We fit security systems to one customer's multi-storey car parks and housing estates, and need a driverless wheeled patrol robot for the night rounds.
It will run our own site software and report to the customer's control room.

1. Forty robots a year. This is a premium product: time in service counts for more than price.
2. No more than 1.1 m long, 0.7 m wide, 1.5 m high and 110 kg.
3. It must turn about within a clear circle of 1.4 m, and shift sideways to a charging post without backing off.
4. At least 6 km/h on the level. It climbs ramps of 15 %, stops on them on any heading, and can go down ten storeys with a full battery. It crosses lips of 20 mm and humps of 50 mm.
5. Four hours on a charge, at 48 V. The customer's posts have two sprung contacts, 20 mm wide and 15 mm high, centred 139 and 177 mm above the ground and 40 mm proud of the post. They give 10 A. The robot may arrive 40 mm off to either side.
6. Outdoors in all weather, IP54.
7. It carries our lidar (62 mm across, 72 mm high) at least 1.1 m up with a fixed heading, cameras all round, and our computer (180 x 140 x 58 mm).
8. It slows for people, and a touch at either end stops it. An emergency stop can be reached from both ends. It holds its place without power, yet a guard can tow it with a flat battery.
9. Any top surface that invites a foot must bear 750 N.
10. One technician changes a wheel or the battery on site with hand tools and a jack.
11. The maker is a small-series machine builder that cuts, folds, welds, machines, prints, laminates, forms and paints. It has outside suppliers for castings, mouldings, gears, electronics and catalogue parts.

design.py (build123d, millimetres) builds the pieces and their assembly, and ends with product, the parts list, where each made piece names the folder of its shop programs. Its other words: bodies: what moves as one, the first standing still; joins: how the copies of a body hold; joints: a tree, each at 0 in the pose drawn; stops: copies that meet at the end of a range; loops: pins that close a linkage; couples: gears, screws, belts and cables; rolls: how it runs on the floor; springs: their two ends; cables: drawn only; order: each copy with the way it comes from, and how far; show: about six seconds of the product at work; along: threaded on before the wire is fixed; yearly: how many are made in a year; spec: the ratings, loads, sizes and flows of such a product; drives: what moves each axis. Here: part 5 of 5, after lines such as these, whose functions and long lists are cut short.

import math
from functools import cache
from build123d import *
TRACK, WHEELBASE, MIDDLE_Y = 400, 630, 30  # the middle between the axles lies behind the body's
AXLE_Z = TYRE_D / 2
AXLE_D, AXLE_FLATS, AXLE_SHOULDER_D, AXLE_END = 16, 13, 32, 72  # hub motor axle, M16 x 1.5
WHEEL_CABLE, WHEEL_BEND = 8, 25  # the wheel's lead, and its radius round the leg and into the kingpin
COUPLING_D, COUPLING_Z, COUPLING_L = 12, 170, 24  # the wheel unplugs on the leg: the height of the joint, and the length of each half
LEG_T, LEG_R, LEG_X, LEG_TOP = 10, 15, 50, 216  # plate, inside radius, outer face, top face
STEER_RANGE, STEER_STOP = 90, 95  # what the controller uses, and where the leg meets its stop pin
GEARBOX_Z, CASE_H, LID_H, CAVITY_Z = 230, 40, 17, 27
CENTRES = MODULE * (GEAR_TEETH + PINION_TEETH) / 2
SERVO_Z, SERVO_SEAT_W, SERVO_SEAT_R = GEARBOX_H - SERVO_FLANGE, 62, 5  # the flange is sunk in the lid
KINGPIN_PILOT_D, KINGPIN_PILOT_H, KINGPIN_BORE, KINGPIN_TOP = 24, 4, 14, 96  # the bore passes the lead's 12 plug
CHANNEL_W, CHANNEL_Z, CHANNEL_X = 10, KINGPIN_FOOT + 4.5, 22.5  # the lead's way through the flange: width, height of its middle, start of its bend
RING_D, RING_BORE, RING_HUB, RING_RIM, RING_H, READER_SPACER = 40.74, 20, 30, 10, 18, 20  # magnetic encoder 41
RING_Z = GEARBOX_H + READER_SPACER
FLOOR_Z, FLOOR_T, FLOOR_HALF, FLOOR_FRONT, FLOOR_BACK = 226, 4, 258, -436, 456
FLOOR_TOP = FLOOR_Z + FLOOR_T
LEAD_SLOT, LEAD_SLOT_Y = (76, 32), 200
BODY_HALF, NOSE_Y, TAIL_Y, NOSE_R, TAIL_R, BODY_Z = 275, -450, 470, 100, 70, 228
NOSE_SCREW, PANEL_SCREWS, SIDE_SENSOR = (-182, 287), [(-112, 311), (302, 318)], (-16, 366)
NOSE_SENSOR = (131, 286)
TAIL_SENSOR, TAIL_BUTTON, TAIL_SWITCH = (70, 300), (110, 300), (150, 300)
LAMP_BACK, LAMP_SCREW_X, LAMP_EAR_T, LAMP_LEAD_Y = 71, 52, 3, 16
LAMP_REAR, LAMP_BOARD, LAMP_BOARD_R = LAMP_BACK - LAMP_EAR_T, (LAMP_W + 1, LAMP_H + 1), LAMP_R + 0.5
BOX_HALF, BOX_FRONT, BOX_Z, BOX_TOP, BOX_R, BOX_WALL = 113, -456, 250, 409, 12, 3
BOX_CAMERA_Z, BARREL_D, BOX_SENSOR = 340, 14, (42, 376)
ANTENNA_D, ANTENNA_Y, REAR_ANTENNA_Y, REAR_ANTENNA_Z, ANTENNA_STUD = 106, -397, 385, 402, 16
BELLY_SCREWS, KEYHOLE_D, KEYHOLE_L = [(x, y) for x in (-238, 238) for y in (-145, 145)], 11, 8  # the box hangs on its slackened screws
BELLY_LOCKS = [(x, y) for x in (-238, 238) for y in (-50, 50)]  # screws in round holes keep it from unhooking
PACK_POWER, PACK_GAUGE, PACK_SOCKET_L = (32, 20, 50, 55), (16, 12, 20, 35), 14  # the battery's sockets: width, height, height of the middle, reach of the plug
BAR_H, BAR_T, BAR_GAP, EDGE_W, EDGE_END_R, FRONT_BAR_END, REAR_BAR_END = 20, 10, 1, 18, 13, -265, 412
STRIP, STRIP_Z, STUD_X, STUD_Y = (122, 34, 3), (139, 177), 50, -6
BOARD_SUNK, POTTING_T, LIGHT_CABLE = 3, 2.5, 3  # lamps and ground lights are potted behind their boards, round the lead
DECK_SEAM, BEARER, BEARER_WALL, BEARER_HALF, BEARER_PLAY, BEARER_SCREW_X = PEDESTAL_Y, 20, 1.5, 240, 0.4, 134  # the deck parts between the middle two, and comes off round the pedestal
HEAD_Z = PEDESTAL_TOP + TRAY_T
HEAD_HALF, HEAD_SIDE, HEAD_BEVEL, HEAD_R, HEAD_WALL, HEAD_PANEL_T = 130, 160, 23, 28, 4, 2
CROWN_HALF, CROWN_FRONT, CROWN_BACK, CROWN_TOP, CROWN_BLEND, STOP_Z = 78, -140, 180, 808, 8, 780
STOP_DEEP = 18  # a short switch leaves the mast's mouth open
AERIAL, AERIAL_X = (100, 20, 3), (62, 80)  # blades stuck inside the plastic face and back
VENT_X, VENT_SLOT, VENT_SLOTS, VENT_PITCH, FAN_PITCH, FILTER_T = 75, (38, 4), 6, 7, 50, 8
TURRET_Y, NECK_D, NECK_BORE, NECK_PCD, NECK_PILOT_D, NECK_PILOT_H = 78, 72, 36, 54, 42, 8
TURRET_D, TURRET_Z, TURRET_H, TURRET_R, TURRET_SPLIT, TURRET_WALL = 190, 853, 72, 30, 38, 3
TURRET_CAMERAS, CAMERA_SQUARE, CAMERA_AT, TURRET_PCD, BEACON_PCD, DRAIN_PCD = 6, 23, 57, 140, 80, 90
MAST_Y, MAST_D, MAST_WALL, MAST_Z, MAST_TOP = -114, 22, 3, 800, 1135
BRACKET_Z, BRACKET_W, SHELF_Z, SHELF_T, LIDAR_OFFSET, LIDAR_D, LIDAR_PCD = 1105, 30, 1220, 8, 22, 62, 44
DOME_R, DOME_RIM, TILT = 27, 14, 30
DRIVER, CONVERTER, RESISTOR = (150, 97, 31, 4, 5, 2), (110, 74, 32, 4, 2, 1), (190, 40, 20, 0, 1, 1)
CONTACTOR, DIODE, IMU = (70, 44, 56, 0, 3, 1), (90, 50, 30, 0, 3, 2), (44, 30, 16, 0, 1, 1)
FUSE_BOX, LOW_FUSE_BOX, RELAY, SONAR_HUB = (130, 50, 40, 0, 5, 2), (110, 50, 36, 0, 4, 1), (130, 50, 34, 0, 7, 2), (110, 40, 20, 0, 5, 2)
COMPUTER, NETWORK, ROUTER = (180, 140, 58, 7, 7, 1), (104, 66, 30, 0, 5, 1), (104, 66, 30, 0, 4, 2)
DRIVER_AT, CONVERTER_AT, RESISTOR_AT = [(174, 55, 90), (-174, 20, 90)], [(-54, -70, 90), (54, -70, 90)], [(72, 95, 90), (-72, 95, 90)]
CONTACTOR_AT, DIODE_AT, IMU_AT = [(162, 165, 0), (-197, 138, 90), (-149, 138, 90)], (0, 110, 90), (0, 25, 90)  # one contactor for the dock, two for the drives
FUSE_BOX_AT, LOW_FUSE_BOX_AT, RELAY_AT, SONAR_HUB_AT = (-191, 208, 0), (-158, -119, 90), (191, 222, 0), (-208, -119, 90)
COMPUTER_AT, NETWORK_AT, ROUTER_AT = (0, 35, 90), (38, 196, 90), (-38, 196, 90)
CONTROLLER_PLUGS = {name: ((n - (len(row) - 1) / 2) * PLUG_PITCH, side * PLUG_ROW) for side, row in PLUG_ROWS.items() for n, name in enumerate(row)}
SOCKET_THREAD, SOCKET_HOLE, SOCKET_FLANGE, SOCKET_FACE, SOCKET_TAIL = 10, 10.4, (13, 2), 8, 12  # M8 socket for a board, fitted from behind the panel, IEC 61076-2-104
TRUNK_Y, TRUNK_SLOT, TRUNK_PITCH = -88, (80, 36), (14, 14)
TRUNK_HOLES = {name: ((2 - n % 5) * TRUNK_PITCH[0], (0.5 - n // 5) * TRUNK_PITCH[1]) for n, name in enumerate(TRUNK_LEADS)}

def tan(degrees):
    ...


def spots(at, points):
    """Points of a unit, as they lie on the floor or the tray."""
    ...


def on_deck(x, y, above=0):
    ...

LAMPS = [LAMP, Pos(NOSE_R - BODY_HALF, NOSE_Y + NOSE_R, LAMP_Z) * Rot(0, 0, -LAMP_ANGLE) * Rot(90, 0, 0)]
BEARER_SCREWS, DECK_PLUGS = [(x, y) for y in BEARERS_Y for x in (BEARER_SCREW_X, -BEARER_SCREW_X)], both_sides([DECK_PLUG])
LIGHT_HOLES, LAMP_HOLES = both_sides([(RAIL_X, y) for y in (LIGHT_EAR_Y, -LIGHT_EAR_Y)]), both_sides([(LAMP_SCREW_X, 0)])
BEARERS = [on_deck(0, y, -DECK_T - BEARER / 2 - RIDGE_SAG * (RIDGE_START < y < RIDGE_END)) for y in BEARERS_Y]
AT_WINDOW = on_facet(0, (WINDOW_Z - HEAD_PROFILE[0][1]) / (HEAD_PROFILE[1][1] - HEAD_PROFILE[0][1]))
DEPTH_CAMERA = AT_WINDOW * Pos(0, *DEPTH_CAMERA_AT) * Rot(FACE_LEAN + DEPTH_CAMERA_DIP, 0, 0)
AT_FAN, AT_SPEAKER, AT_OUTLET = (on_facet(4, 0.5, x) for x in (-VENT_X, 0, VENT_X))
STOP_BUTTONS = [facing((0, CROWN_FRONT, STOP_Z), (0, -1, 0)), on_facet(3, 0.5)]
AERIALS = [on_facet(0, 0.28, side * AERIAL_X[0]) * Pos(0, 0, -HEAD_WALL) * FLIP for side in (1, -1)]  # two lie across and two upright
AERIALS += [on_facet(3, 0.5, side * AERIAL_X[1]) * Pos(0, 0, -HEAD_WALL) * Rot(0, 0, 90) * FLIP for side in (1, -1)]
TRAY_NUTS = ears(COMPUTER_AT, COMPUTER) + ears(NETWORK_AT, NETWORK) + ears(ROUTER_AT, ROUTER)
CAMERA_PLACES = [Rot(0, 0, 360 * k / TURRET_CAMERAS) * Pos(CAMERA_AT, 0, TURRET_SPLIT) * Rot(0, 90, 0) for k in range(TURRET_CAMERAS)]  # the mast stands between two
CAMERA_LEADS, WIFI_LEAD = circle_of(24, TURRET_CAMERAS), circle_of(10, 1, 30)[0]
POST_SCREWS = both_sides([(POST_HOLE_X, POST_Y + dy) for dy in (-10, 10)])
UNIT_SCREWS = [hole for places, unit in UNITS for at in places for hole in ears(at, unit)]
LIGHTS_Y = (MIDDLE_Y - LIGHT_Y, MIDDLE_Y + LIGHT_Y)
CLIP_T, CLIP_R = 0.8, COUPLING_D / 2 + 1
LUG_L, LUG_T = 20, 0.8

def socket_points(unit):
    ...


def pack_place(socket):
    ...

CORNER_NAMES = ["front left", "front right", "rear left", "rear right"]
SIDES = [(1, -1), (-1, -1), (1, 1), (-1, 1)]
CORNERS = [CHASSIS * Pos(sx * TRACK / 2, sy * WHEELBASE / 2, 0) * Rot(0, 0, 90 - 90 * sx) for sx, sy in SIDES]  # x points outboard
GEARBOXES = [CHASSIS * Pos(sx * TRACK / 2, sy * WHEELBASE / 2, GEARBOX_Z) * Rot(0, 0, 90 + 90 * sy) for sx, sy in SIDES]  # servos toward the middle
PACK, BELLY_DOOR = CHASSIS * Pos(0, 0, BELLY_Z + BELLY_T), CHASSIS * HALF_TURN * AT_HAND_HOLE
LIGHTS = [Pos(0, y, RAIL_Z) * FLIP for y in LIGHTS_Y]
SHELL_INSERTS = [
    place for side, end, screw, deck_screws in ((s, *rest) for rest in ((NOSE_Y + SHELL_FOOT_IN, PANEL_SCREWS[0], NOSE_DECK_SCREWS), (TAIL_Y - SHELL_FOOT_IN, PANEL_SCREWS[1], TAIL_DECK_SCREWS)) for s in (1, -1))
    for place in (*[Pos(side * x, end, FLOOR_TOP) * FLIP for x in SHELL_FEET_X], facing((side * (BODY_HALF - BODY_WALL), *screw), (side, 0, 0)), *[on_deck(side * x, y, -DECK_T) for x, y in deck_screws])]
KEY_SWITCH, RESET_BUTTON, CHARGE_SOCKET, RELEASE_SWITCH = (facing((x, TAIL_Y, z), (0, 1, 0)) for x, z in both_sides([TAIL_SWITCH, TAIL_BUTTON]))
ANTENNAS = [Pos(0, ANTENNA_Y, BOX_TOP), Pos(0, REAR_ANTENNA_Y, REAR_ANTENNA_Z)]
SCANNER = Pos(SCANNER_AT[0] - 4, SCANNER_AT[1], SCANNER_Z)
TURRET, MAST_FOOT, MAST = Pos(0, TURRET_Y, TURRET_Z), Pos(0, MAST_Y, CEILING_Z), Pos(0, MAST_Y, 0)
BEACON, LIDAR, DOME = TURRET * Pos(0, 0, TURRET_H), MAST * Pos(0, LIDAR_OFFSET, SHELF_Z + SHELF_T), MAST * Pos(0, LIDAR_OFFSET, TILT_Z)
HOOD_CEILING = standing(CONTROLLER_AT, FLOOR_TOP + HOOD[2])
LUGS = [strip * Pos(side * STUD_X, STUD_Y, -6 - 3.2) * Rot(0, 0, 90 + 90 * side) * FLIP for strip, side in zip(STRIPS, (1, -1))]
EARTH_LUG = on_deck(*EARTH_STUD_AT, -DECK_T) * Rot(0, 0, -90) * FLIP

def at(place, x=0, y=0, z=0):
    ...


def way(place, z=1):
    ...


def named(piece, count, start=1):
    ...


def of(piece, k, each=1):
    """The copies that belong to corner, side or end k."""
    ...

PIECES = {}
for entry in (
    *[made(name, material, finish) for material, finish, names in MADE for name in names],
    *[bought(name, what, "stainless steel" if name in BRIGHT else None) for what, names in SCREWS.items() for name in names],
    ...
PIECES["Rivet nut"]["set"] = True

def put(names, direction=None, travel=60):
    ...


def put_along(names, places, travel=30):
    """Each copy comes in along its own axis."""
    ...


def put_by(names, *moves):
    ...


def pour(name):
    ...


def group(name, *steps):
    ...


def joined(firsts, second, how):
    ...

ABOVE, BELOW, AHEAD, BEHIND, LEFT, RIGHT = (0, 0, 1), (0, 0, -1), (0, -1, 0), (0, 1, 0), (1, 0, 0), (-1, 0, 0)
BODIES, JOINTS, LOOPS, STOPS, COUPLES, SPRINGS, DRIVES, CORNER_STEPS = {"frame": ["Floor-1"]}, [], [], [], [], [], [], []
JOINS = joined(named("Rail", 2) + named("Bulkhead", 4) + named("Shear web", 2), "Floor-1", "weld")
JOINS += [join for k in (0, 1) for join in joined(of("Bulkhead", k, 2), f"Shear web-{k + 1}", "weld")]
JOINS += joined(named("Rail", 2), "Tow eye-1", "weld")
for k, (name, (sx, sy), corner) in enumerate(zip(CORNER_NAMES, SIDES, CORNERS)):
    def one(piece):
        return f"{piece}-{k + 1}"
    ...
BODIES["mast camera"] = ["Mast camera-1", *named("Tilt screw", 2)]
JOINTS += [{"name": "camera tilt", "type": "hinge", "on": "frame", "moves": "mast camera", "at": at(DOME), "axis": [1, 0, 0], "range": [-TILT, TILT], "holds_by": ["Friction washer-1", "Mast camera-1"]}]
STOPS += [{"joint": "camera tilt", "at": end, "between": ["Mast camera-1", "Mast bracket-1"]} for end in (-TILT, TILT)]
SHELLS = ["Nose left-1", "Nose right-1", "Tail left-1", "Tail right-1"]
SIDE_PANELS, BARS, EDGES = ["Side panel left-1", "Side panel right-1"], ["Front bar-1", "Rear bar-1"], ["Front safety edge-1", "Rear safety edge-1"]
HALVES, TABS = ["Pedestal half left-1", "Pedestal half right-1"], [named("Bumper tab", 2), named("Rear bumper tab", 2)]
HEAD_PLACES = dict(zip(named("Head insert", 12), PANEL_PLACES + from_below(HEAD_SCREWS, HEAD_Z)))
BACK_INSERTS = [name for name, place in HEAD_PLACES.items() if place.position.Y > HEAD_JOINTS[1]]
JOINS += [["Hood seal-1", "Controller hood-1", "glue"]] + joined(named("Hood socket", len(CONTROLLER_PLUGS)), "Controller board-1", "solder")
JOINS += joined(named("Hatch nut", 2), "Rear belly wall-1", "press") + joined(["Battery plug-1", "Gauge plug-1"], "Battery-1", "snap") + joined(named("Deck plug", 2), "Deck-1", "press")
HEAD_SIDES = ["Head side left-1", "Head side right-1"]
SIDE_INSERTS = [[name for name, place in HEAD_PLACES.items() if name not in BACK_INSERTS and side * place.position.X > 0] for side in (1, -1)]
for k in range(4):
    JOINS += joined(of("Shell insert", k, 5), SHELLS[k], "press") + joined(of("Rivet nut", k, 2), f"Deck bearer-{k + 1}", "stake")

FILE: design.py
for k in range(2):
    JOINS += joined(TABS[k], BARS[k], "weld") + [[EDGES[k], BARS[k], "glue"]] + joined(of("Dock stud", k, 2), f"Dock strip-{k + 1}", "press")
    JOINS += joined(of("Clinch nut", k, 3), HALVES[k], "press") + joined([f"Harness guard-{k + 1}", *of("Window guard", k, 2)], HALVES[k], "snap")
    JOINS += joined(named("Deck ledge", 2), HALVES[k], "weld") + joined(named("Deck bearer", len(BEARERS)), HALVES[k], "glue")
    JOINS += joined([f"Light cover-{k + 1}", f"Light board-{k + 1}"], f"Light potting-{k + 1}", "glue") + joined([f"Lamp lens-{k + 1}", f"Lamp board-{k + 1}"], f"Lamp potting-{k + 1}", "glue")
    JOINS += joined(of("Blade aerial", k, 2), ("Head face-1", "Head back-1")[k], "glue")
    JOINS += [[f"Panel seal-{k + 1}", piece, "glue"] for piece in (HEAD_SIDES[k], "Head face-1", "Head back-1")]
    JOINS += [[f"Grip guard-{k + 1}", "Belly pan-1", "snap"], [f"Nose sensor-{k + 1}", SHELLS[k], "snap"], ["Hatch seal-1", HEAD_SIDES[k], "glue"]]
    JOINS += joined(SIDE_INSERTS[k], HEAD_SIDES[k], "press") + joined(["Head roof-1", "Head face-1", "Head back-1"], HEAD_SIDES[k], "glue")
JOINS += [[sensor, cover, "snap"] for sensor, cover in zip(named("Ultrasonic sensor", 6), SIDE_PANELS + ["Front box-1"] * 2 + SHELLS[2:])]
JOINS += joined(named("Box insert", 4), "Front box-1", "press") + joined(named("Turret insert", 3), "Turret bowl-1", "press")
JOINS += joined(BACK_INSERTS, "Head back-1", "press") + joined(["Head face-1", "Head back-1"], "Head roof-1", "glue")
JOINS += joined(named("Tray nut", len(TRAY_NUTS)), "Head tray-1", "press") + [["Cable entry-1", "Head tray-1", "snap"], ["Floor guard-1", "Floor-1", "snap"]]
JOINS += [["Mast bung-1", "Mast-1", "press"], ["Neck bung-1", "Neck-1", "press"], ["Mast pin-1", "Mast foot-1", "press"], ["Mast-1", "Mast foot-1", "glue"]] + joined(named("Crown plug", 4), "Head roof-1", "press")
JOINS += [[*HALVES, "weld"], ["Deck seal-1", "Deck-1", "glue"], ["Rear deck seal-1", "Rear deck-1", "glue"], ["Earth stud-1", "Rear deck-1", "press"], ["Head window-1", "Head face-1", "glue"],
          *[[f"Lamp lens-{k + 1}", SHELLS[k], "glue"] for k in (0, 1)], ["Mast bracket-1", "Mast-1", "clamp"]]


def stop_button(k, nut_moves):
    out = way(STOP_BUTTONS[k])
    return [put(f"Stop guard-{k + 1}", out, 30), put([f"Stop switch-{k + 1}", f"Stop button-{k + 1}"], out, 80), put_by(f"Stop nut-{k + 1}", *nut_moves)]


def potted(name, k, cup, place):
    """The lead is soldered to the board before the resin is poured behind it."""
    return group(f"{name.lower()} {k + 1}", put(f"{cup}-{k + 1}"), put(f"{name} board-{k + 1}", way(place, -1), 30), pour(f"{name} potting-{k + 1}"))


def shell_group(k):
    steps = [put(SHELLS[k]), *put_along(of("Shell insert", k, 5), SHELL_INSERTS[5 * k:], 20)]
    if k < 2:
        inward = way(LAMPS[k], -1)
        return group(SHELLS[k][:-2], *steps, put(f"@lamp {k + 1}", inward), put(of("Lamp screw", k, 2), inward), put(f"Nose sensor-{k + 1}", AHEAD))
    fittings = [["Key switch-1", "Reset button-1"], ["Charge socket-1", "Release switch-1"]][k - 2]
    return group(SHELLS[k][:-2], *steps, put([f"Ultrasonic sensor-{k + 3}", *fittings], BEHIND), put(of("Panel nut", k - 2, 2), AHEAD))


NOSE_UP, TAIL_UP = way(on_deck(0, ANTENNA_Y)), way(on_deck(0, REAR_ANTENNA_Y))
NOSE_DOWN, TAIL_DOWN = way(on_deck(0, ANTENNA_Y), -1), way(on_deck(0, REAR_ANTENNA_Y), -1)
ORDER = [
    put("Floor-1"), put(named("Rail", 2), BELOW), put(named("Shear web", 2), ABOVE), put(named("Bulkhead", 4), ABOVE, 120), put("Tow eye-1", BEHIND, 20),
    put("Floor guard-1", ABOVE, 20), *CORNER_STEPS,
    put([*named("Wheel driver", 2), *named("Brake resistor", 2), "Converter 12 V-1", "Converter 24 V-1", *named("Contactor", 3), "Charge diode-1", "Inertial sensor-1",
         "Fuse box-1", "Fuse box 12 V-1", "Safety relay-1", "Sonar hub-1"], ABOVE, 150),
    put(named("Unit screw", len(UNIT_SCREWS)), ABOVE, 150),
    group("controller", put("Controller board-1"), put(named("Hood socket", len(CONTROLLER_PLUGS)), ABOVE, 20)),  # soldered in a jig with the roof's holes
    group("hood", put("Controller hood-1"), put("Hood seal-1", BELOW, 10), put("@controller", BELOW, 35), put(named("Socket nut", len(CONTROLLER_PLUGS)), ABOVE, 20)),
    put("@hood", ABOVE, 150), put(named("Hood screw", 4), ABOVE, 150),
    put(["Cover post left-1", "Cover post right-1"], ABOVE, 150), put(named("Post screw", len(POST_SCREWS)), ABOVE, 200),
    group("pedestal", put(HALVES[0]), put(HALVES[1], RIGHT), put("Deck ledge-1", AHEAD, 20), put("Deck ledge-2", BEHIND, 20), put(named("Clinch nut", 6), BELOW, 290),
          put(named("Deck bearer", len(BEARERS)), LEFT, 2 * BEARER_HALF), *put_along(named("Rivet nut", len(BEARER_SCREWS)), [on_deck(x, y) for x, y in BEARER_SCREWS], 90),
          put("Harness guard-1", AHEAD, 20), put("Harness guard-2", BEHIND, 20), put(of("Window guard", 0, 2), LEFT, 20), put(of("Window guard", 1, 2), RIGHT, 20)),
    put("@pedestal", ABOVE, 170), put_by(named("Pedestal screw", 6), (0, 0, 100), (0, 50, 0), (0, 0, 190)),
    group("rear belly wall", put("Rear belly wall-1"), put(named("Hatch nut", 2), AHEAD, 30)),
    group("belly box", put("Belly pan-1"), put("Grip guard-1", LEFT, 60), put("Grip guard-2", RIGHT, 60), put("Battery-1", ABOVE, 140), put(named("Battery screw", 4), BELOW, 20),
          put("Belly wall-1", ABOVE, 140), put("@rear belly wall", BEHIND, 40),
          put([f"Wall screw-{n}" for n in (1, 2, 7, 8)], LEFT, 60), put(named("Wall screw", 4, 3), RIGHT, 60)),
    put(named("Belly screw", len(BELLY_SCREWS)), BELOW, 230), put_by("@belly box", (0, -KEYHOLE_L, 0), (0, 0, -230)), put(named("Belly lock screw", len(BELLY_LOCKS)), BELOW, 230),
    # The battery is plugged through the hand hole once its box hangs, and unplugged before the box is let down.
    *[put_by(plug, (0, 90, 0), (0, 0, -170)) for plug in ("Battery plug-1", "Gauge plug-1")], put_by("Belly hatch-1", (0, 10, 0), (0, 0, -190)), put(named("Hatch screw", 2), BEHIND, 240),
    *[step for k in (0, 1) for step in (potted("Light", k, "Light cover", LIGHTS[k]), put(f"@light {k + 1}", BELOW, 190))], put(named("Light screw", 2 * len(LIGHT_HOLES)), BELOW, 190),
    *[group(f"strip {k + 1}", put(f"Dock strip-{k + 1}"), put(of("Dock stud", k, 2), AHEAD, 30)) for k in (0, 1)],
    group("dock contacts", put("Dock housing-1"), put("@strip 1", AHEAD, 30), put("@strip 2", AHEAD, 30), put(named("Dock nut", 4), BEHIND, 80),
          put(named("Cable lug", 2), BEHIND, 80), put(named("Lug nut", 2), BEHIND, 80)),
    put("@dock contacts", BELOW, 200), put(named("Dock screw", 4), BELOW, 190),
    *[step for k in (0, 1) for step in (
        group(f"bumper {k + 1}", put(BARS[k]), put(TABS[k], ABOVE, 20), put(EDGES[k], ABOVE, 30)),
        put(f"@bumper {k + 1}", (AHEAD, BEHIND)[k], 220), put(of("Bumper screw", k, 4), BELOW, 230))],
    group("corner scanner", put("Scanner housing-1"), put_by("Scanner nut-1", (0, 0, 1), (0, 60, 0)), put("Corner scanner-1", BELOW, 20)),
    put_by("@corner scanner", (0, 0, -30), (0, -80, 0)), put(named("Scanner screw", 2), BELOW, 30),
    *[potted("Lamp", k, "Lamp lens", LAMPS[k]) for k in (0, 1)],
    *[step for k in range(4) for step in (shell_group(k), put("@" + SHELLS[k][:-2], AHEAD if k < 2 else BEHIND, 330))],
    put(named("Shell screw", 8), BELOW, 230),
    *[step for k, side in enumerate((LEFT, RIGHT)) for step in (put(SIDE_PANELS[k], side, 40), put([*of("Side screw", k, 2), f"Nose screw-{k + 1}", f"Ultrasonic sensor-{k + 1}"], side, 40))],
    group("head frame", put("Head tray-1"), put(named("Tray nut", len(TRAY_NUTS)), BELOW, 10), put("Cable entry-1", ABOVE, 10), put(named("Head post", 4), ABOVE, 20), put(named("Head post screw", 4), BELOW, 30)),
    put("@head frame", ABOVE, 30), put(named("Tray screw", 6), ABOVE, 300), put(["Computer-1", "Network switch-1", "Router-1"], ABOVE, 300), put(named("Computer screw", 6), ABOVE, 300),
    group("head face", put("Head face-1"), put("Head window-1", way(AT_WINDOW), 20), put("Depth camera-1", way(DEPTH_CAMERA, -1), 70), put(named("Depth camera screw", 2), way(DEPTH_CAMERA, -1), 70),
          put(of("Blade aerial", 0, 2), way(AERIALS[0]), 120)),
    group("head back", put("Head back-1"), *put_along(BACK_INSERTS, [HEAD_PLACES[n] for n in BACK_INSERTS], 20), put(["Fan filter-1", "Vent filter-1", "Loudspeaker-1"], way(AT_FAN, -1), 150),
          put("Fan-1", way(AT_FAN, -1), 150), put(named("Vent screw", 8) + named("Fan screw", 4), way(AT_FAN), 30), *stop_button(1, [way(STOP_BUTTONS[1], -50), (0, -80, 0)]),
          put_by(of("Blade aerial", 1, 2), way(AERIALS[2], 30), (0, -140, 0))),
    *[group(side[:-2], put(side), *put_along(inserts, [HEAD_PLACES[n] for n in inserts], 20)) for side, inserts in zip(HEAD_SIDES, SIDE_INSERTS)],
    group("mast", put("Mast foot-1"), put("Mast-1", ABOVE, 40), put("Mast pin-1", LEFT, 20)),
    group("head shell", put("Head roof-1"), put("Crown plate-1", BELOW, 80), put(["Neck ring-1", "Foot ring-1"], ABOVE, 10), put("Neck-1", ABOVE, 30), put("@mast", ABOVE, 30),
          put(named("Neck screw", 4) + named("Foot screw", 4), BELOW, 90), *stop_button(0, [(0, 50, 0), (0, 0, -80)]),
          put("@Head side left", LEFT), put("@Head side right", RIGHT), put("@head face", AHEAD), put("@head back", BEHIND, 40), put("Hatch seal-1", BELOW, 10)),
    put("@head shell", ABOVE, 300), put(named("Crown screw", 4), ABOVE, 60), put(named("Crown plug", 4), ABOVE, 20), put(named("Head screw", 4), BELOW, 60),
    group("turret bowl", put("Turret bowl-1"), put(named("Turret insert", 3), ABOVE, 20)),
    put("@turret bowl", ABOVE, 30), put(named("Bowl screw", 4), ABOVE), put("Neck bung-1", ABOVE), put(named("Turret camera", TURRET_CAMERAS), ABOVE, 30),
    group("turret cap", put("Turret cap-1"), put("Beacon ring-1", ABOVE, 10), put(["Beacon-1", "Beacon lens-1", "Beacon aerial-1"], ABOVE, 20), put(named("Beacon screw", 3), BELOW)),
    put("@turret cap", ABOVE, 30), put(named("Cap screw", 3), ABOVE, 90),
    group("mast head", put("Mast bracket-1"), put(["Lidar-1", "Lidar window-1", "Lidar cap-1"], ABOVE, 20), put(named("Lidar screw", 2), BELOW, 130),
          put("Mast camera-1", BEHIND), put(named("Friction washer", 2), BEHIND, 40), put("Tilt screw-1", LEFT, 20), put("Tilt screw-2", RIGHT, 20)),
    # Both leads are dropped down the mast with their plugs on; then the slit bung goes round them.
    put("Mast bung-1", ABOVE, 20), put("@mast head", ABOVE, 40), put(["Bracket screw-1", "Clamp screw-1"], LEFT, 45), put("Clamp nut-1", RIGHT, 20),
    group("front box", put("Front box-1"), put(named("Box insert", 4), NOSE_DOWN, 20), put([*named("Ultrasonic sensor", 2, 3), "Dock camera-1"], AHEAD, 40), put("Camera nut-1", BEHIND, 200),
          put("Antenna-1", ABOVE, 30), put("Antenna nut-1", BELOW, 170)),
    group("rear antenna", put("Antenna base-1"), put("Antenna-2", ABOVE, 30), put("Antenna nut-2", BELOW, 30)),
    group("deck", put("Deck-1"), put("Deck seal-1", ABOVE, 20), *put_along(named("Deck plug", 2), [on_deck(x, y) for x, y in DECK_PLUGS]), put("@front box", ABOVE, 170), put(named("Box screw", 4), NOSE_DOWN, 20)),
    group("rear deck", put("Rear deck-1"), put("Earth stud-1", TAIL_UP, 20), put("Earth lug-1", TAIL_DOWN, 20), put("Earth nut-1", TAIL_DOWN, 20),
          put("Rear deck seal-1", ABOVE, 20), put("@rear antenna", TAIL_UP, 30), put(named("Antenna base screw", 3), TAIL_DOWN, 20)),
    put_by("@deck", (0, 0, 35), (0, -580, 0)), put_by("@rear deck", (0, 0, 35), (0, 440, 0)),
    put(named("Deck screw", 4), NOSE_UP, 30), put(named("Deck screw", 4, 5), TAIL_UP, 30), *put_along(named("Bearer screw", len(BEARER_SCREWS)), [on_deck(x, y) for x, y in BEARER_SCREWS]),
    *[step for k, side in enumerate((LEFT, RIGHT)) for step in (put(f"Panel seal-{k + 1}", side, 20), put(f"Head panel-{k + 1}", side, 20), put(of("Head panel screw", k, 4), side, 20))]]


def lead(d, *points, finish="black rubber", radius=None):
    """A cable along straight runs with bends of 3.5 diameters, or of the given radius; a point is on the frame, or (body, point)."""
    bodies, corners = zip(*[(p[0], Vector(*p[1])) if isinstance(p[0], str) else ("frame", Vector(*p)) for p in points])
    ways = [(b - a).normalized() for a, b in zip(corners, corners[1:])]
    through = [(bodies[0], corners[0], ways[0])]
    for body, corner, before, after in zip(bodies[1:], corners[1:], ways, ways[1:]):
        reach = (radius or 3.5 * d) * tan(before.get_angle(after) / 2)
        through += [(body, corner - before * reach, before), (body, corner + after * reach, after)]
    through += [(bodies[-1], corners[-1], ways[-1])]
    return {"d": d, "finish": finish, "through": [[body, [round(v, 2) for v in point], [round(v, 3) for v in heading]] for body, point, heading in through]}


def sockets(place, unit, *names, base=FLOOR_TOP):
    """A unit's sockets by name, row by row."""
    return {name: (x, y, base + unit[2]) for name, (x, y) in zip(names, spots(place, socket_points(unit)))}


def down_to(socket, z):
    return (*socket[:2], z), socket


def hop(d, start, end, z, *via, finish="black rubber"):
    """From one socket up to height z, across, and down into another."""
    return lead(d, start, (*start[:2], z), *[(*point, z) for point in via], *down_to(end, z), finish=finish)


def across(z, socket, *via):
    """At height z through the given points, and down into a socket."""
    return *[(*point, z) for point in via], *down_to(socket, z)


def trunk(name, z):
    x, y = TRUNK_HOLES[name]
    return x, TRUNK_Y + y, z


def up_the_trunk(name, z, socket, height=620):
    return trunk(name, z), trunk(name, height), *down_to(socket, height)


def down_the_mast(side, socket, height):
    """Straight out of the foot, behind the stop switch."""
    return at(MAST, side * 3.5, 0, MAST_TOP - 40), at(MAST, side * 3.5, 0, STOP_Z - 20), (side * 28, -80, 720), *down_to(socket, height)


LANE, RED, EDGE_X, EDGE_Z = 350, "red rubber", BODY_HALF + BAR_GAP + BAR_T + 2.5, FLOOR_Z - BAR_H / 2
INNER_WAYS, OUTER_WAYS = ("front wheel", "resistor", "plus", "minus", "rear wheel"), ("front servo", "CAN", "motion", "brakes", "rear servo")
DRIVERS = [sockets(DRIVER_AT[0], DRIVER, *OUTER_WAYS, *INNER_WAYS), sockets(DRIVER_AT[1], DRIVER, *INNER_WAYS, *OUTER_WAYS)]
TO_12_V, TO_24_V = (sockets(place, CONVERTER, "out", "in") for place in CONVERTER_AT)
DOCK_CONTACTOR, CONTACTOR_1, CONTACTOR_2 = (sockets(place, CONTACTOR, "out", "coil", "in") for place in CONTACTOR_AT)
DIODES = sockets(DIODE_AT, DIODE, "signal", "dock out", "dock plus", "fuse box", "socket", "dock minus")
FUSES = sockets(FUSE_BOX_AT, FUSE_BOX, "drives", "left minus", "right minus", "plus", "minus", "key", "charge", "dock", "24 V", "12 V")
LOW_FUSES = sockets(LOW_FUSE_BOX_AT, LOW_FUSE_BOX, "in", "controller", "computer", "network")
SAFETY = sockets(RELAY_AT, RELAY, "supply", "contactor 1", "contactor 2", "right brakes", "left brakes", "left motion", "controller",
                 "front stop", "rear stop", "reset", "release", "right motion", "front edge", "rear edge")
SONAR = sockets(SONAR_HUB_AT, SONAR_HUB, "nose 1", "box 1", "side 1", "tail 1", "bus", "nose -1", "box -1", "side -1", "tail -1")
PORTS = sockets(COMPUTER_AT, COMPUTER, "supply", "CAN", "USB", "antennas", "turret", "fan and sound", "network", base=HEAD_Z)
SWITCH = sockets(NETWORK_AT, NETWORK, "supply", "computer", "lidar", "camera", "router", base=HEAD_Z)
UPLINK = sockets(ROUTER_AT, ROUTER, "supply", "Wi-Fi", "spare", "switch", *named("aerial", len(AERIALS)), base=HEAD_Z)
PLUG = {name: at(HOOD_CEILING, *point, SOCKET_FACE) for name, point in CONTROLLER_PLUGS.items()}
PACK_TOP, GAUGE_LEAD = at(PACK, z=PACK_POWER[2] + PACK_POWER[1] / 2 + 2)[2], at(PACK * pack_place(PACK_GAUGE), z=PACK_GAUGE[3])
# Rails. Unless it is called single, a cable carries both poles.
#   48 V, 40 A, 80 A peak, in single cores of 10 mm2 (7 across, good for 60 A): battery - its plug - fuse box (40 A slow, main relay worked by
#       the key switch) - two drive contactors in series - two wheel drivers, whose minus returns to the fuse box's bar. The battery has a fuse of
#       its own, and its socket is dead until the plug's pilot closes.
#       Each driver runs its side's two hub motors (7 A, 15 A peak each; 1.5 mm2 phases, with encoder and brake in the same lead)
#       and feeds its side's two steering servos (3 A, 8 A peak each, with CAN); each steering encoder plugs into its servo.
#   48 V, 10 A: dock strips (single, 4 mm2) - charge diode - dock contactor - fuse box (15 A). The charge socket (2.5 mm2) passes the diode's
#       other channel to a 15 A way ahead of the main relay, so that a flat robot can be charged. So strips and socket are dead from within.
#       The controller closes the dock contactor only when the diode signals a charger, and reads charge and temperature from the battery's CAN.
#   24 V, 5 A (1 mm2, fused 5 A on the 48 V side): converter - safety relay - coils of both drive contactors, and the brake outputs of both drivers.
#       Both stop buttons and both safety edges lie in the relay's two channels: it drops both contactors and the 24 V of the brakes, which close.
#       It watches the contactors' mirror contacts. After a stop button it starts again only by the reset button. A motion lead from each driver
#       brings it the four wheels' safety encoders, and takes its cut-off to the servo feeds. After an edge, once all wheels stand, it closes the
#       contactors with the steering off, and drops them for good if a wheel turns the way it last ran, passes 0.1 m/s or has gone 0.2 m.
#       While the release switch is held, the drives stay off and the brakes open, so that the robot can be pushed or towed; with a flat battery
#       the screws in the axles release them.
#   12 V, 20 A (2.5 mm2, fused 7.5 A on the 48 V side): converter - 12 V fuse box, and from its three ways
#       3 A, 0.5 mm2: controller board, with a fuse each for lamps, ground lights, dock contactor, sonar hub, and itself with the inertial sensor;
#       7.5 A, 1.5 mm2: computer (depth, dock and turret cameras, scanner, antennas, beacon, fan, loudspeaker);
#       5 A, 1 mm2: router and network switch, which feeds lidar and mast camera over their Ethernet leads.
#   CAN, 500 kbit/s: from the computer to the controller, with 120 ohm in each; stubs under 1 m run on to the battery and to each driver and its servos.
#   Radio: four coax leads from the router to the blade aerials, and one to the beacon's Wi-Fi aerial.
# Leads that end at one socket share a stud, a twin plug or a row of sockets; most plugs, and the ties that lace the harness, are left undrawn
CABLES = [
    lead(7, (-8, LEAD_SLOT_Y, PACK_TOP), *across(312, FUSES["plus"], (-8, LEAD_SLOT_Y)), finish=RED),
    lead(7, (8, LEAD_SLOT_Y, PACK_TOP), *across(322, FUSES["minus"], (8, LEAD_SLOT_Y))),
    hop(7, FUSES["drives"], CONTACTOR_1["in"], 316, finish=RED),
    hop(7, CONTACTOR_1["out"], CONTACTOR_2["in"], 316, finish=RED),
    hop(7, CONTACTOR_2["out"], DRIVERS[0]["plus"], 316, (120, 108), finish=RED),
    hop(7, CONTACTOR_2["out"], DRIVERS[1]["plus"], 316, finish=RED),
    hop(7, FUSES["left minus"], DRIVERS[0]["minus"], 332, (120, 125)),
    hop(7, FUSES["right minus"], DRIVERS[1]["minus"], 324, (-173, 138)),
    *[hop(5, driver["resistor"], sockets(place, RESISTOR, "in")["in"], 288, (place[0], 10), finish=RED) for driver, place in zip(DRIVERS, RESISTOR_AT)],
    lead(4, GAUGE_LEAD, (0, LEAD_SLOT_Y + 20, GAUGE_LEAD[2]), *across(340, PLUG["CAN battery"], (0, LEAD_SLOT_Y + 20), (70, -20))),
    lead(8, at(CHARGE_SOCKET, z=-24), at(CHARGE_SOCKET, z=-58), *across(LANE + 6, DIODES["socket"], (-20, 412)), finish=RED),
    hop(8, DIODES["fuse box"], FUSES["charge"], 342, (-130, 180), finish=RED),
    hop(5, DIODES["dock out"], DOCK_CONTACTOR["in"], 308, finish=RED),
    hop(5, DOCK_CONTACTOR["out"], FUSES["dock"], 350, (-130, 195), finish=RED),
    hop(3, PLUG["dock"], DOCK_CONTACTOR["coil"], 335, (215, 120)),
    hop(3, PLUG["charger"], DIODES["signal"], 332, (70, -5)),
    lead(4, at(KEY_SWITCH, z=-40), at(KEY_SWITCH, z=-60), (12, 410, LANE), (12, 186, LANE), *across(300, FUSES["key"], (-130, 186), (-225, 180))),
    hop(6, FUSES["24 V"], TO_24_V["in"], 304, (-60, 170), finish=RED),
    hop(6, TO_24_V["out"], SAFETY["supply"], 296, (45, 160), finish=RED),
    hop(4, SAFETY["contactor 1"], CONTACTOR_1["coil"], 336, (70, 180)),
    hop(4, SAFETY["contactor 2"], CONTACTOR_2["coil"], 327, (70, 172)),
    hop(5, SAFETY["left brakes"], DRIVERS[0]["brakes"], 296),
    hop(5, SAFETY["right brakes"], DRIVERS[1]["brakes"], 300, (70, 195), (-130, 88)),
    hop(6, SAFETY["left motion"], DRIVERS[0]["motion"], 308),
    hop(6, SAFETY["right motion"], DRIVERS[1]["motion"], 344, (130, 190), (-130, 100)),
    hop(3, PLUG["stop"], SAFETY["controller"], 330, (218, 150)),
    lead(3, at(RESET_BUTTON, z=-30), at(RESET_BUTTON, z=-48), (22, 422, LANE), *across(LANE, SAFETY["reset"], (22, 205), (125, 200))),
    lead(3, at(RELEASE_SWITCH, z=-30), at(RELEASE_SWITCH, z=-48), (-5, 422, LANE), *across(LANE, SAFETY["release"], (-5, 198), (125, 192))),
    lead(3, (EDGE_X, FRONT_BAR_END, EDGE_Z), (EDGE_X, -252, EDGE_Z), (263, -252, EDGE_Z), (263, -222, EDGE_Z), (252, -203, EDGE_Z), *across(305, SAFETY["front edge"], (252, -203), (252, 190))),
    lead(3, (EDGE_X, REAR_BAR_END, EDGE_Z), (EDGE_X, 401, EDGE_Z), (260, 401, EDGE_Z), *across(290, SAFETY["rear edge"], (260, 401), (264, 370), (262, 250))),
    lead(4, *[at(STOP_BUTTONS[0], 0, y, 2 - STOP_DEEP) for y in (-9.5, -60)], trunk("front stop", 600), trunk("front stop", 322), *across(322, SAFETY["front stop"], (60, 175), (135, 200))),
    lead(4, at(STOP_BUTTONS[1], z=-STOP_DEEP), at(STOP_BUTTONS[1], z=-80), trunk("rear stop", 660), trunk("rear stop", 312), *across(312, SAFETY["rear stop"], (55, 180), (135, 205))),
    hop(6, FUSES["12 V"], TO_12_V["in"], 294, (-135, 165), (-60, 150), finish=RED),
    hop(8, TO_12_V["out"], LOW_FUSES["in"], 300, (-120, -85), finish=RED),
    hop(5, LOW_FUSES["controller"], PLUG["supply"], 338, (-120, -160), (120, -160), finish=RED),
    lead(7, LOW_FUSES["computer"], (*LOW_FUSES["computer"][:2], 330), (-110, -70, 330), *up_the_trunk("computer", 330, PORTS["supply"]), finish=RED),
    lead(6, LOW_FUSES["network"], (*LOW_FUSES["network"][:2], 318), *up_the_trunk("network", 318, SWITCH["supply"], 600), finish=RED),
    hop(6, SWITCH["supply"], UPLINK["supply"], 572, finish=RED), hop(5, PORTS["network"], SWITCH["computer"], 612), hop(5, SWITCH["router"], UPLINK["switch"], 575),
    *[lead(3, at(place, z=AERIAL[2]), at(place, z=30), *across(590, UPLINK[f"aerial-{n}"], *via))
      for n, (place, via) in enumerate(zip(AERIALS, ([(85, -110), (85, 156)], [(-85, -110), (-85, 170)], [], [])), 1)],
    lead(3, at(BEACON, *WIFI_LEAD), (WIFI_LEAD[0], TURRET_Y + WIFI_LEAD[1], 690), *down_to(UPLINK["Wi-Fi"], 620)),
    lead(4, PLUG["CAN head"], (*PLUG["CAN head"][:2], 346), *up_the_trunk("CAN", 346, PORTS["CAN"], 605)),
    hop(4, PLUG["CAN left"], DRIVERS[0]["CAN"], 336, (180, -100)),
    hop(4, PLUG["CAN right"], DRIVERS[1]["CAN"], 352, (120, -60), (-120, -20)),
    hop(3, PLUG["IMU"], sockets(IMU_AT, IMU, "in")["in"], 342),
    hop(4, PLUG["sonar"], SONAR["bus"], 335, (120, -45), (-120, -45)),
    lead(3, at(SCANNER, z=11), at(SCANNER, z=28), (-266, -388, 182), (-90, -384, 208), (-90, -345, 208), (-90, -345, LANE + 10), (16, -345, LANE + 10), *up_the_trunk("scanner", LANE + 10, PORTS["USB"])),
    lead(3, (0, BOX_FRONT + 26, BOX_CAMERA_Z), (0, -405, BOX_CAMERA_Z), (6, -385, LANE), *up_the_trunk("dock camera", LANE, PORTS["USB"], 626)),
    lead(4, at(ANTENNAS[0], z=-13), (0, ANTENNA_Y, LANE), *up_the_trunk("front antenna", LANE, PORTS["antennas"], 632)),
    lead(4, at(ANTENNAS[1], z=-13), (0, REAR_ANTENNA_Y, LANE + 12), *up_the_trunk("rear antenna", LANE + 12, PORTS["antennas"], 640)),
    lead(LIGHT_CABLE, at(LIGHTS[0], z=BOARD_SUNK), (0, LIGHTS_Y[0], 214), (0, 172, 214), (0, 172, 280), (70, -30, 280), *across(328, PLUG["lights"], (125, -75))),
    lead(LIGHT_CABLE, at(LIGHTS[1], z=BOARD_SUNK), (0, LIGHTS_Y[1], 214), (0, 230, 214), (0, 230, 284), (74, -26, 284), *across(328, PLUG["lights"], (128, -70))),
    # The deck is the antennas' ground plane; it is masked bare under the lug that bonds it.
    lead(5, at(EARTH_LUG, LUG_L, 0, 3), at(EARTH_LUG, LUG_L + 20, 0, 3), (-28, 275, LANE + 12), (-32, 222, LANE + 12), *across(335, FUSES["minus"], (-80, 207)), finish="green rubber"),
    lead(4, at(DEPTH_CAMERA, z=-20), at(DEPTH_CAMERA, z=-42), (0, -130, 660), *down_to(PORTS["USB"], 650)),
    lead(3, at(AT_FAN, z=-HEAD_WALL - FILTER_T - 14), at(AT_FAN, z=-80), (-20, 160, 625), *down_to(PORTS["fan and sound"], 625)),
    lead(3, at(AT_SPEAKER, z=-HEAD_WALL - 30), at(AT_SPEAKER, z=-70), *down_to(PORTS["fan and sound"], 632)),
    lead(3, at(BEACON), (0, TURRET_Y, 700), *down_to(PORTS["turret"], 640)),
    *[lead(3, at(TURRET * p, z=-10), at(TURRET, x, y, TURRET_SPLIT), (x, TURRET_Y + y, 720), *down_to(PORTS["turret"], 640)) for p, (x, y) in zip(CAMERA_PLACES, CAMERA_LEADS)],
    lead(4, at(LIDAR, 0, -LIDAR_D / 2, 9), at(LIDAR, 0, -LIDAR_OFFSET - 25, 9), at(MAST, 0, -25, 1172), at(MAST, 0, -3, 1148), at(MAST, 0, -3, 1115), *down_the_mast(1, SWITCH["lidar"], 680)),
    lead(4, ("mast camera", at(DOME, 0, -19, -13)), at(MAST, 0, 3, 1115), *down_the_mast(-1, SWITCH["camera"], 690))]
for side, lamp, lug, pole in zip((1, -1), LAMPS, LUGS, ("dock plus", "dock minus")):
    CABLES += [
        lead(LIGHT_CABLE, at(lamp, 0, LAMP_LEAD_Y, LAMP_REAR + BOARD_SUNK), at(lamp, 0, LAMP_LEAD_Y, LAMP_BACK - 20), (side * 120, -402, 330), (side * 22, -402, LANE - 5), *across(LANE, PLUG["lamps"], (side * 22, -370), (side * 22, -175), (130, -170))),
        lead(3, (side * (BODY_HALF - 20), *SIDE_SENSOR), (side * 225, *SIDE_SENSOR), *across(346, SONAR[f"side {side}"], *[(130, -10), (-130, -30)][side < 0:])),
        lead(3, (side * BOX_SENSOR[0], BOX_FRONT + 20, BOX_SENSOR[1]), (side * BOX_SENSOR[0], -422, BOX_SENSOR[1] + 2), (side * 8, -393, 392), *across(LANE + 4, SONAR[f"box {side}"], (side * 8, -393), (side * 12, -168), (-130, -164))),
        lead(3, (side * NOSE_SENSOR[0], NOSE_Y + 20, NOSE_SENSOR[1]), (side * NOSE_SENSOR[0], -410, NOSE_SENSOR[1]), (side * 17, -410, 320), *across(LANE - 5, SONAR[f"nose {side}"], (side * 17, -375), (side * 17, -180), (-130, -176))),
        lead(3, (side * TAIL_SENSOR[0], TAIL_Y - 20, TAIL_SENSOR[1]), (side * TAIL_SENSOR[0], 430, TAIL_SENSOR[1]), *across(LANE - 5, SONAR[f"tail {side}"], (side * 8, 408), (side * 8, 30), (-130, -50))),
        lead(5, at(lug, LUG_L, 0, 3), at(lug, STUD_X - 9, 0, 3), (side * 9, -385, 168), (side * 9, -345, 203), (side * 9, 182, 203), *across(292, DIODES[pole], (side * 9, 182)), finish=RED if side > 0 else "black rubber")]

for name, (sx, sy), corner, box in zip(CORNER_NAMES, SIDES, CORNERS, GEARBOXES):
    driver, end, outboard = DRIVERS[sx < 0], name.split()[0], -sx * sy
    notch_x, leg_x, bore_x, over_leg, loop = LEG_X - LEG_T / 2, LEG_X + CLIP_R, CHANNEL_X - WHEEL_BEND, GEARBOX_Z + CHANNEL_Z, KINGPIN_TOP + 26
    on_wheel = [(notch_x, AXLE_Z + AXLE_D / 2), (notch_x, 117), (leg_x, 136), (leg_x, COUPLING_Z - COUPLING_L)]
    on_leg = [(leg_x, COUPLING_Z + COUPLING_L), (leg_x, over_leg), (bore_x - 0.1, over_leg), (bore_x - 0.1, 255), (0, 290)]
    on_carrier = [at(box, outboard * x, y, loop) for x, y in ((0, 0), (-48, 22), (-48, 95))]
    CABLES += [  # held only at its two ends, the torsion lead from the socket twists over more than 400 from the kingpin's foot on: under 240 degrees a metre
        lead(WHEEL_CABLE, *[(f"{name} leg", at(corner, x, 0, z)) for x, z in on_wheel], radius=WHEEL_BEND),
        lead(WHEEL_CABLE, *[(f"{name} leg", at(corner, x, 0, z)) for x, z in on_leg], *[(f"{name} carrier", point) for point in on_carrier],
             (sx * 138, MIDDLE_Y + sy * 150, 368), *down_to(driver[f"{end} wheel"], 360), radius=WHEEL_BEND),
        lead(6, *[(f"{name} carrier", at(box, 0, CENTRES + y, SERVO_Z + 63)) for y in (36, 66)], (sx * 212, MIDDLE_Y + sy * 135, 362), *down_to(driver[f"{end} servo"], 355)),
        lead(4, *[(f"{name} carrier", at(box, outboard * x, y, RING_Z + z)) for x, y, z in ((0, -33, RING_RIM), (0, -33, 30), (38, -20, 32), (42, CENTRES + 30, 35), (12, CENTRES + 30, 35))])]

SPIN = math.degrees(math.atan2(WHEELBASE, TRACK))  # every wheel square to the line from the robot's middle


def steered(angles):
    return {f"{name} steer": angle for name, angle in zip(CORNER_NAMES, angles)}


product = {
    "name": "Security patrol robot",
    "yearly": 40,
    "pieces": PIECES,
    "bodies": BODIES,
    "joins": JOINS,
    "joints": JOINTS,
    "loops": LOOPS,
    "stops": STOPS,
    "couples": COUPLES,
    "springs": SPRINGS,
    "drives": DRIVES,
    "rolls": {"along": [0, -1, 0], "wheels": [[f"{name} drive", f"Tyre-{k + 1}"] for k, name in enumerate(CORNER_NAMES)]},
    "cables": CABLES,
    "order": ORDER,
    "show": [
        {"light": True, "move": {"roll": 600}, "seconds": 1.5},
        {"move": steered([-SPIN, SPIN, SPIN, -SPIN]), "seconds": 1},
        {"move": {**steered([STEER_RANGE] * 4), "camera tilt": -TILT}, "seconds": 1},
        {"move": {**steered([0] * 4), "camera tilt": 0}, "seconds": 1},
        {"move": {"roll": 0}, "seconds": 1.5}],
    "spec": {"grams": 80000, "size": [978, 608, 1300], "volts": 48, "ip": 54, "run_hours": 4},
}
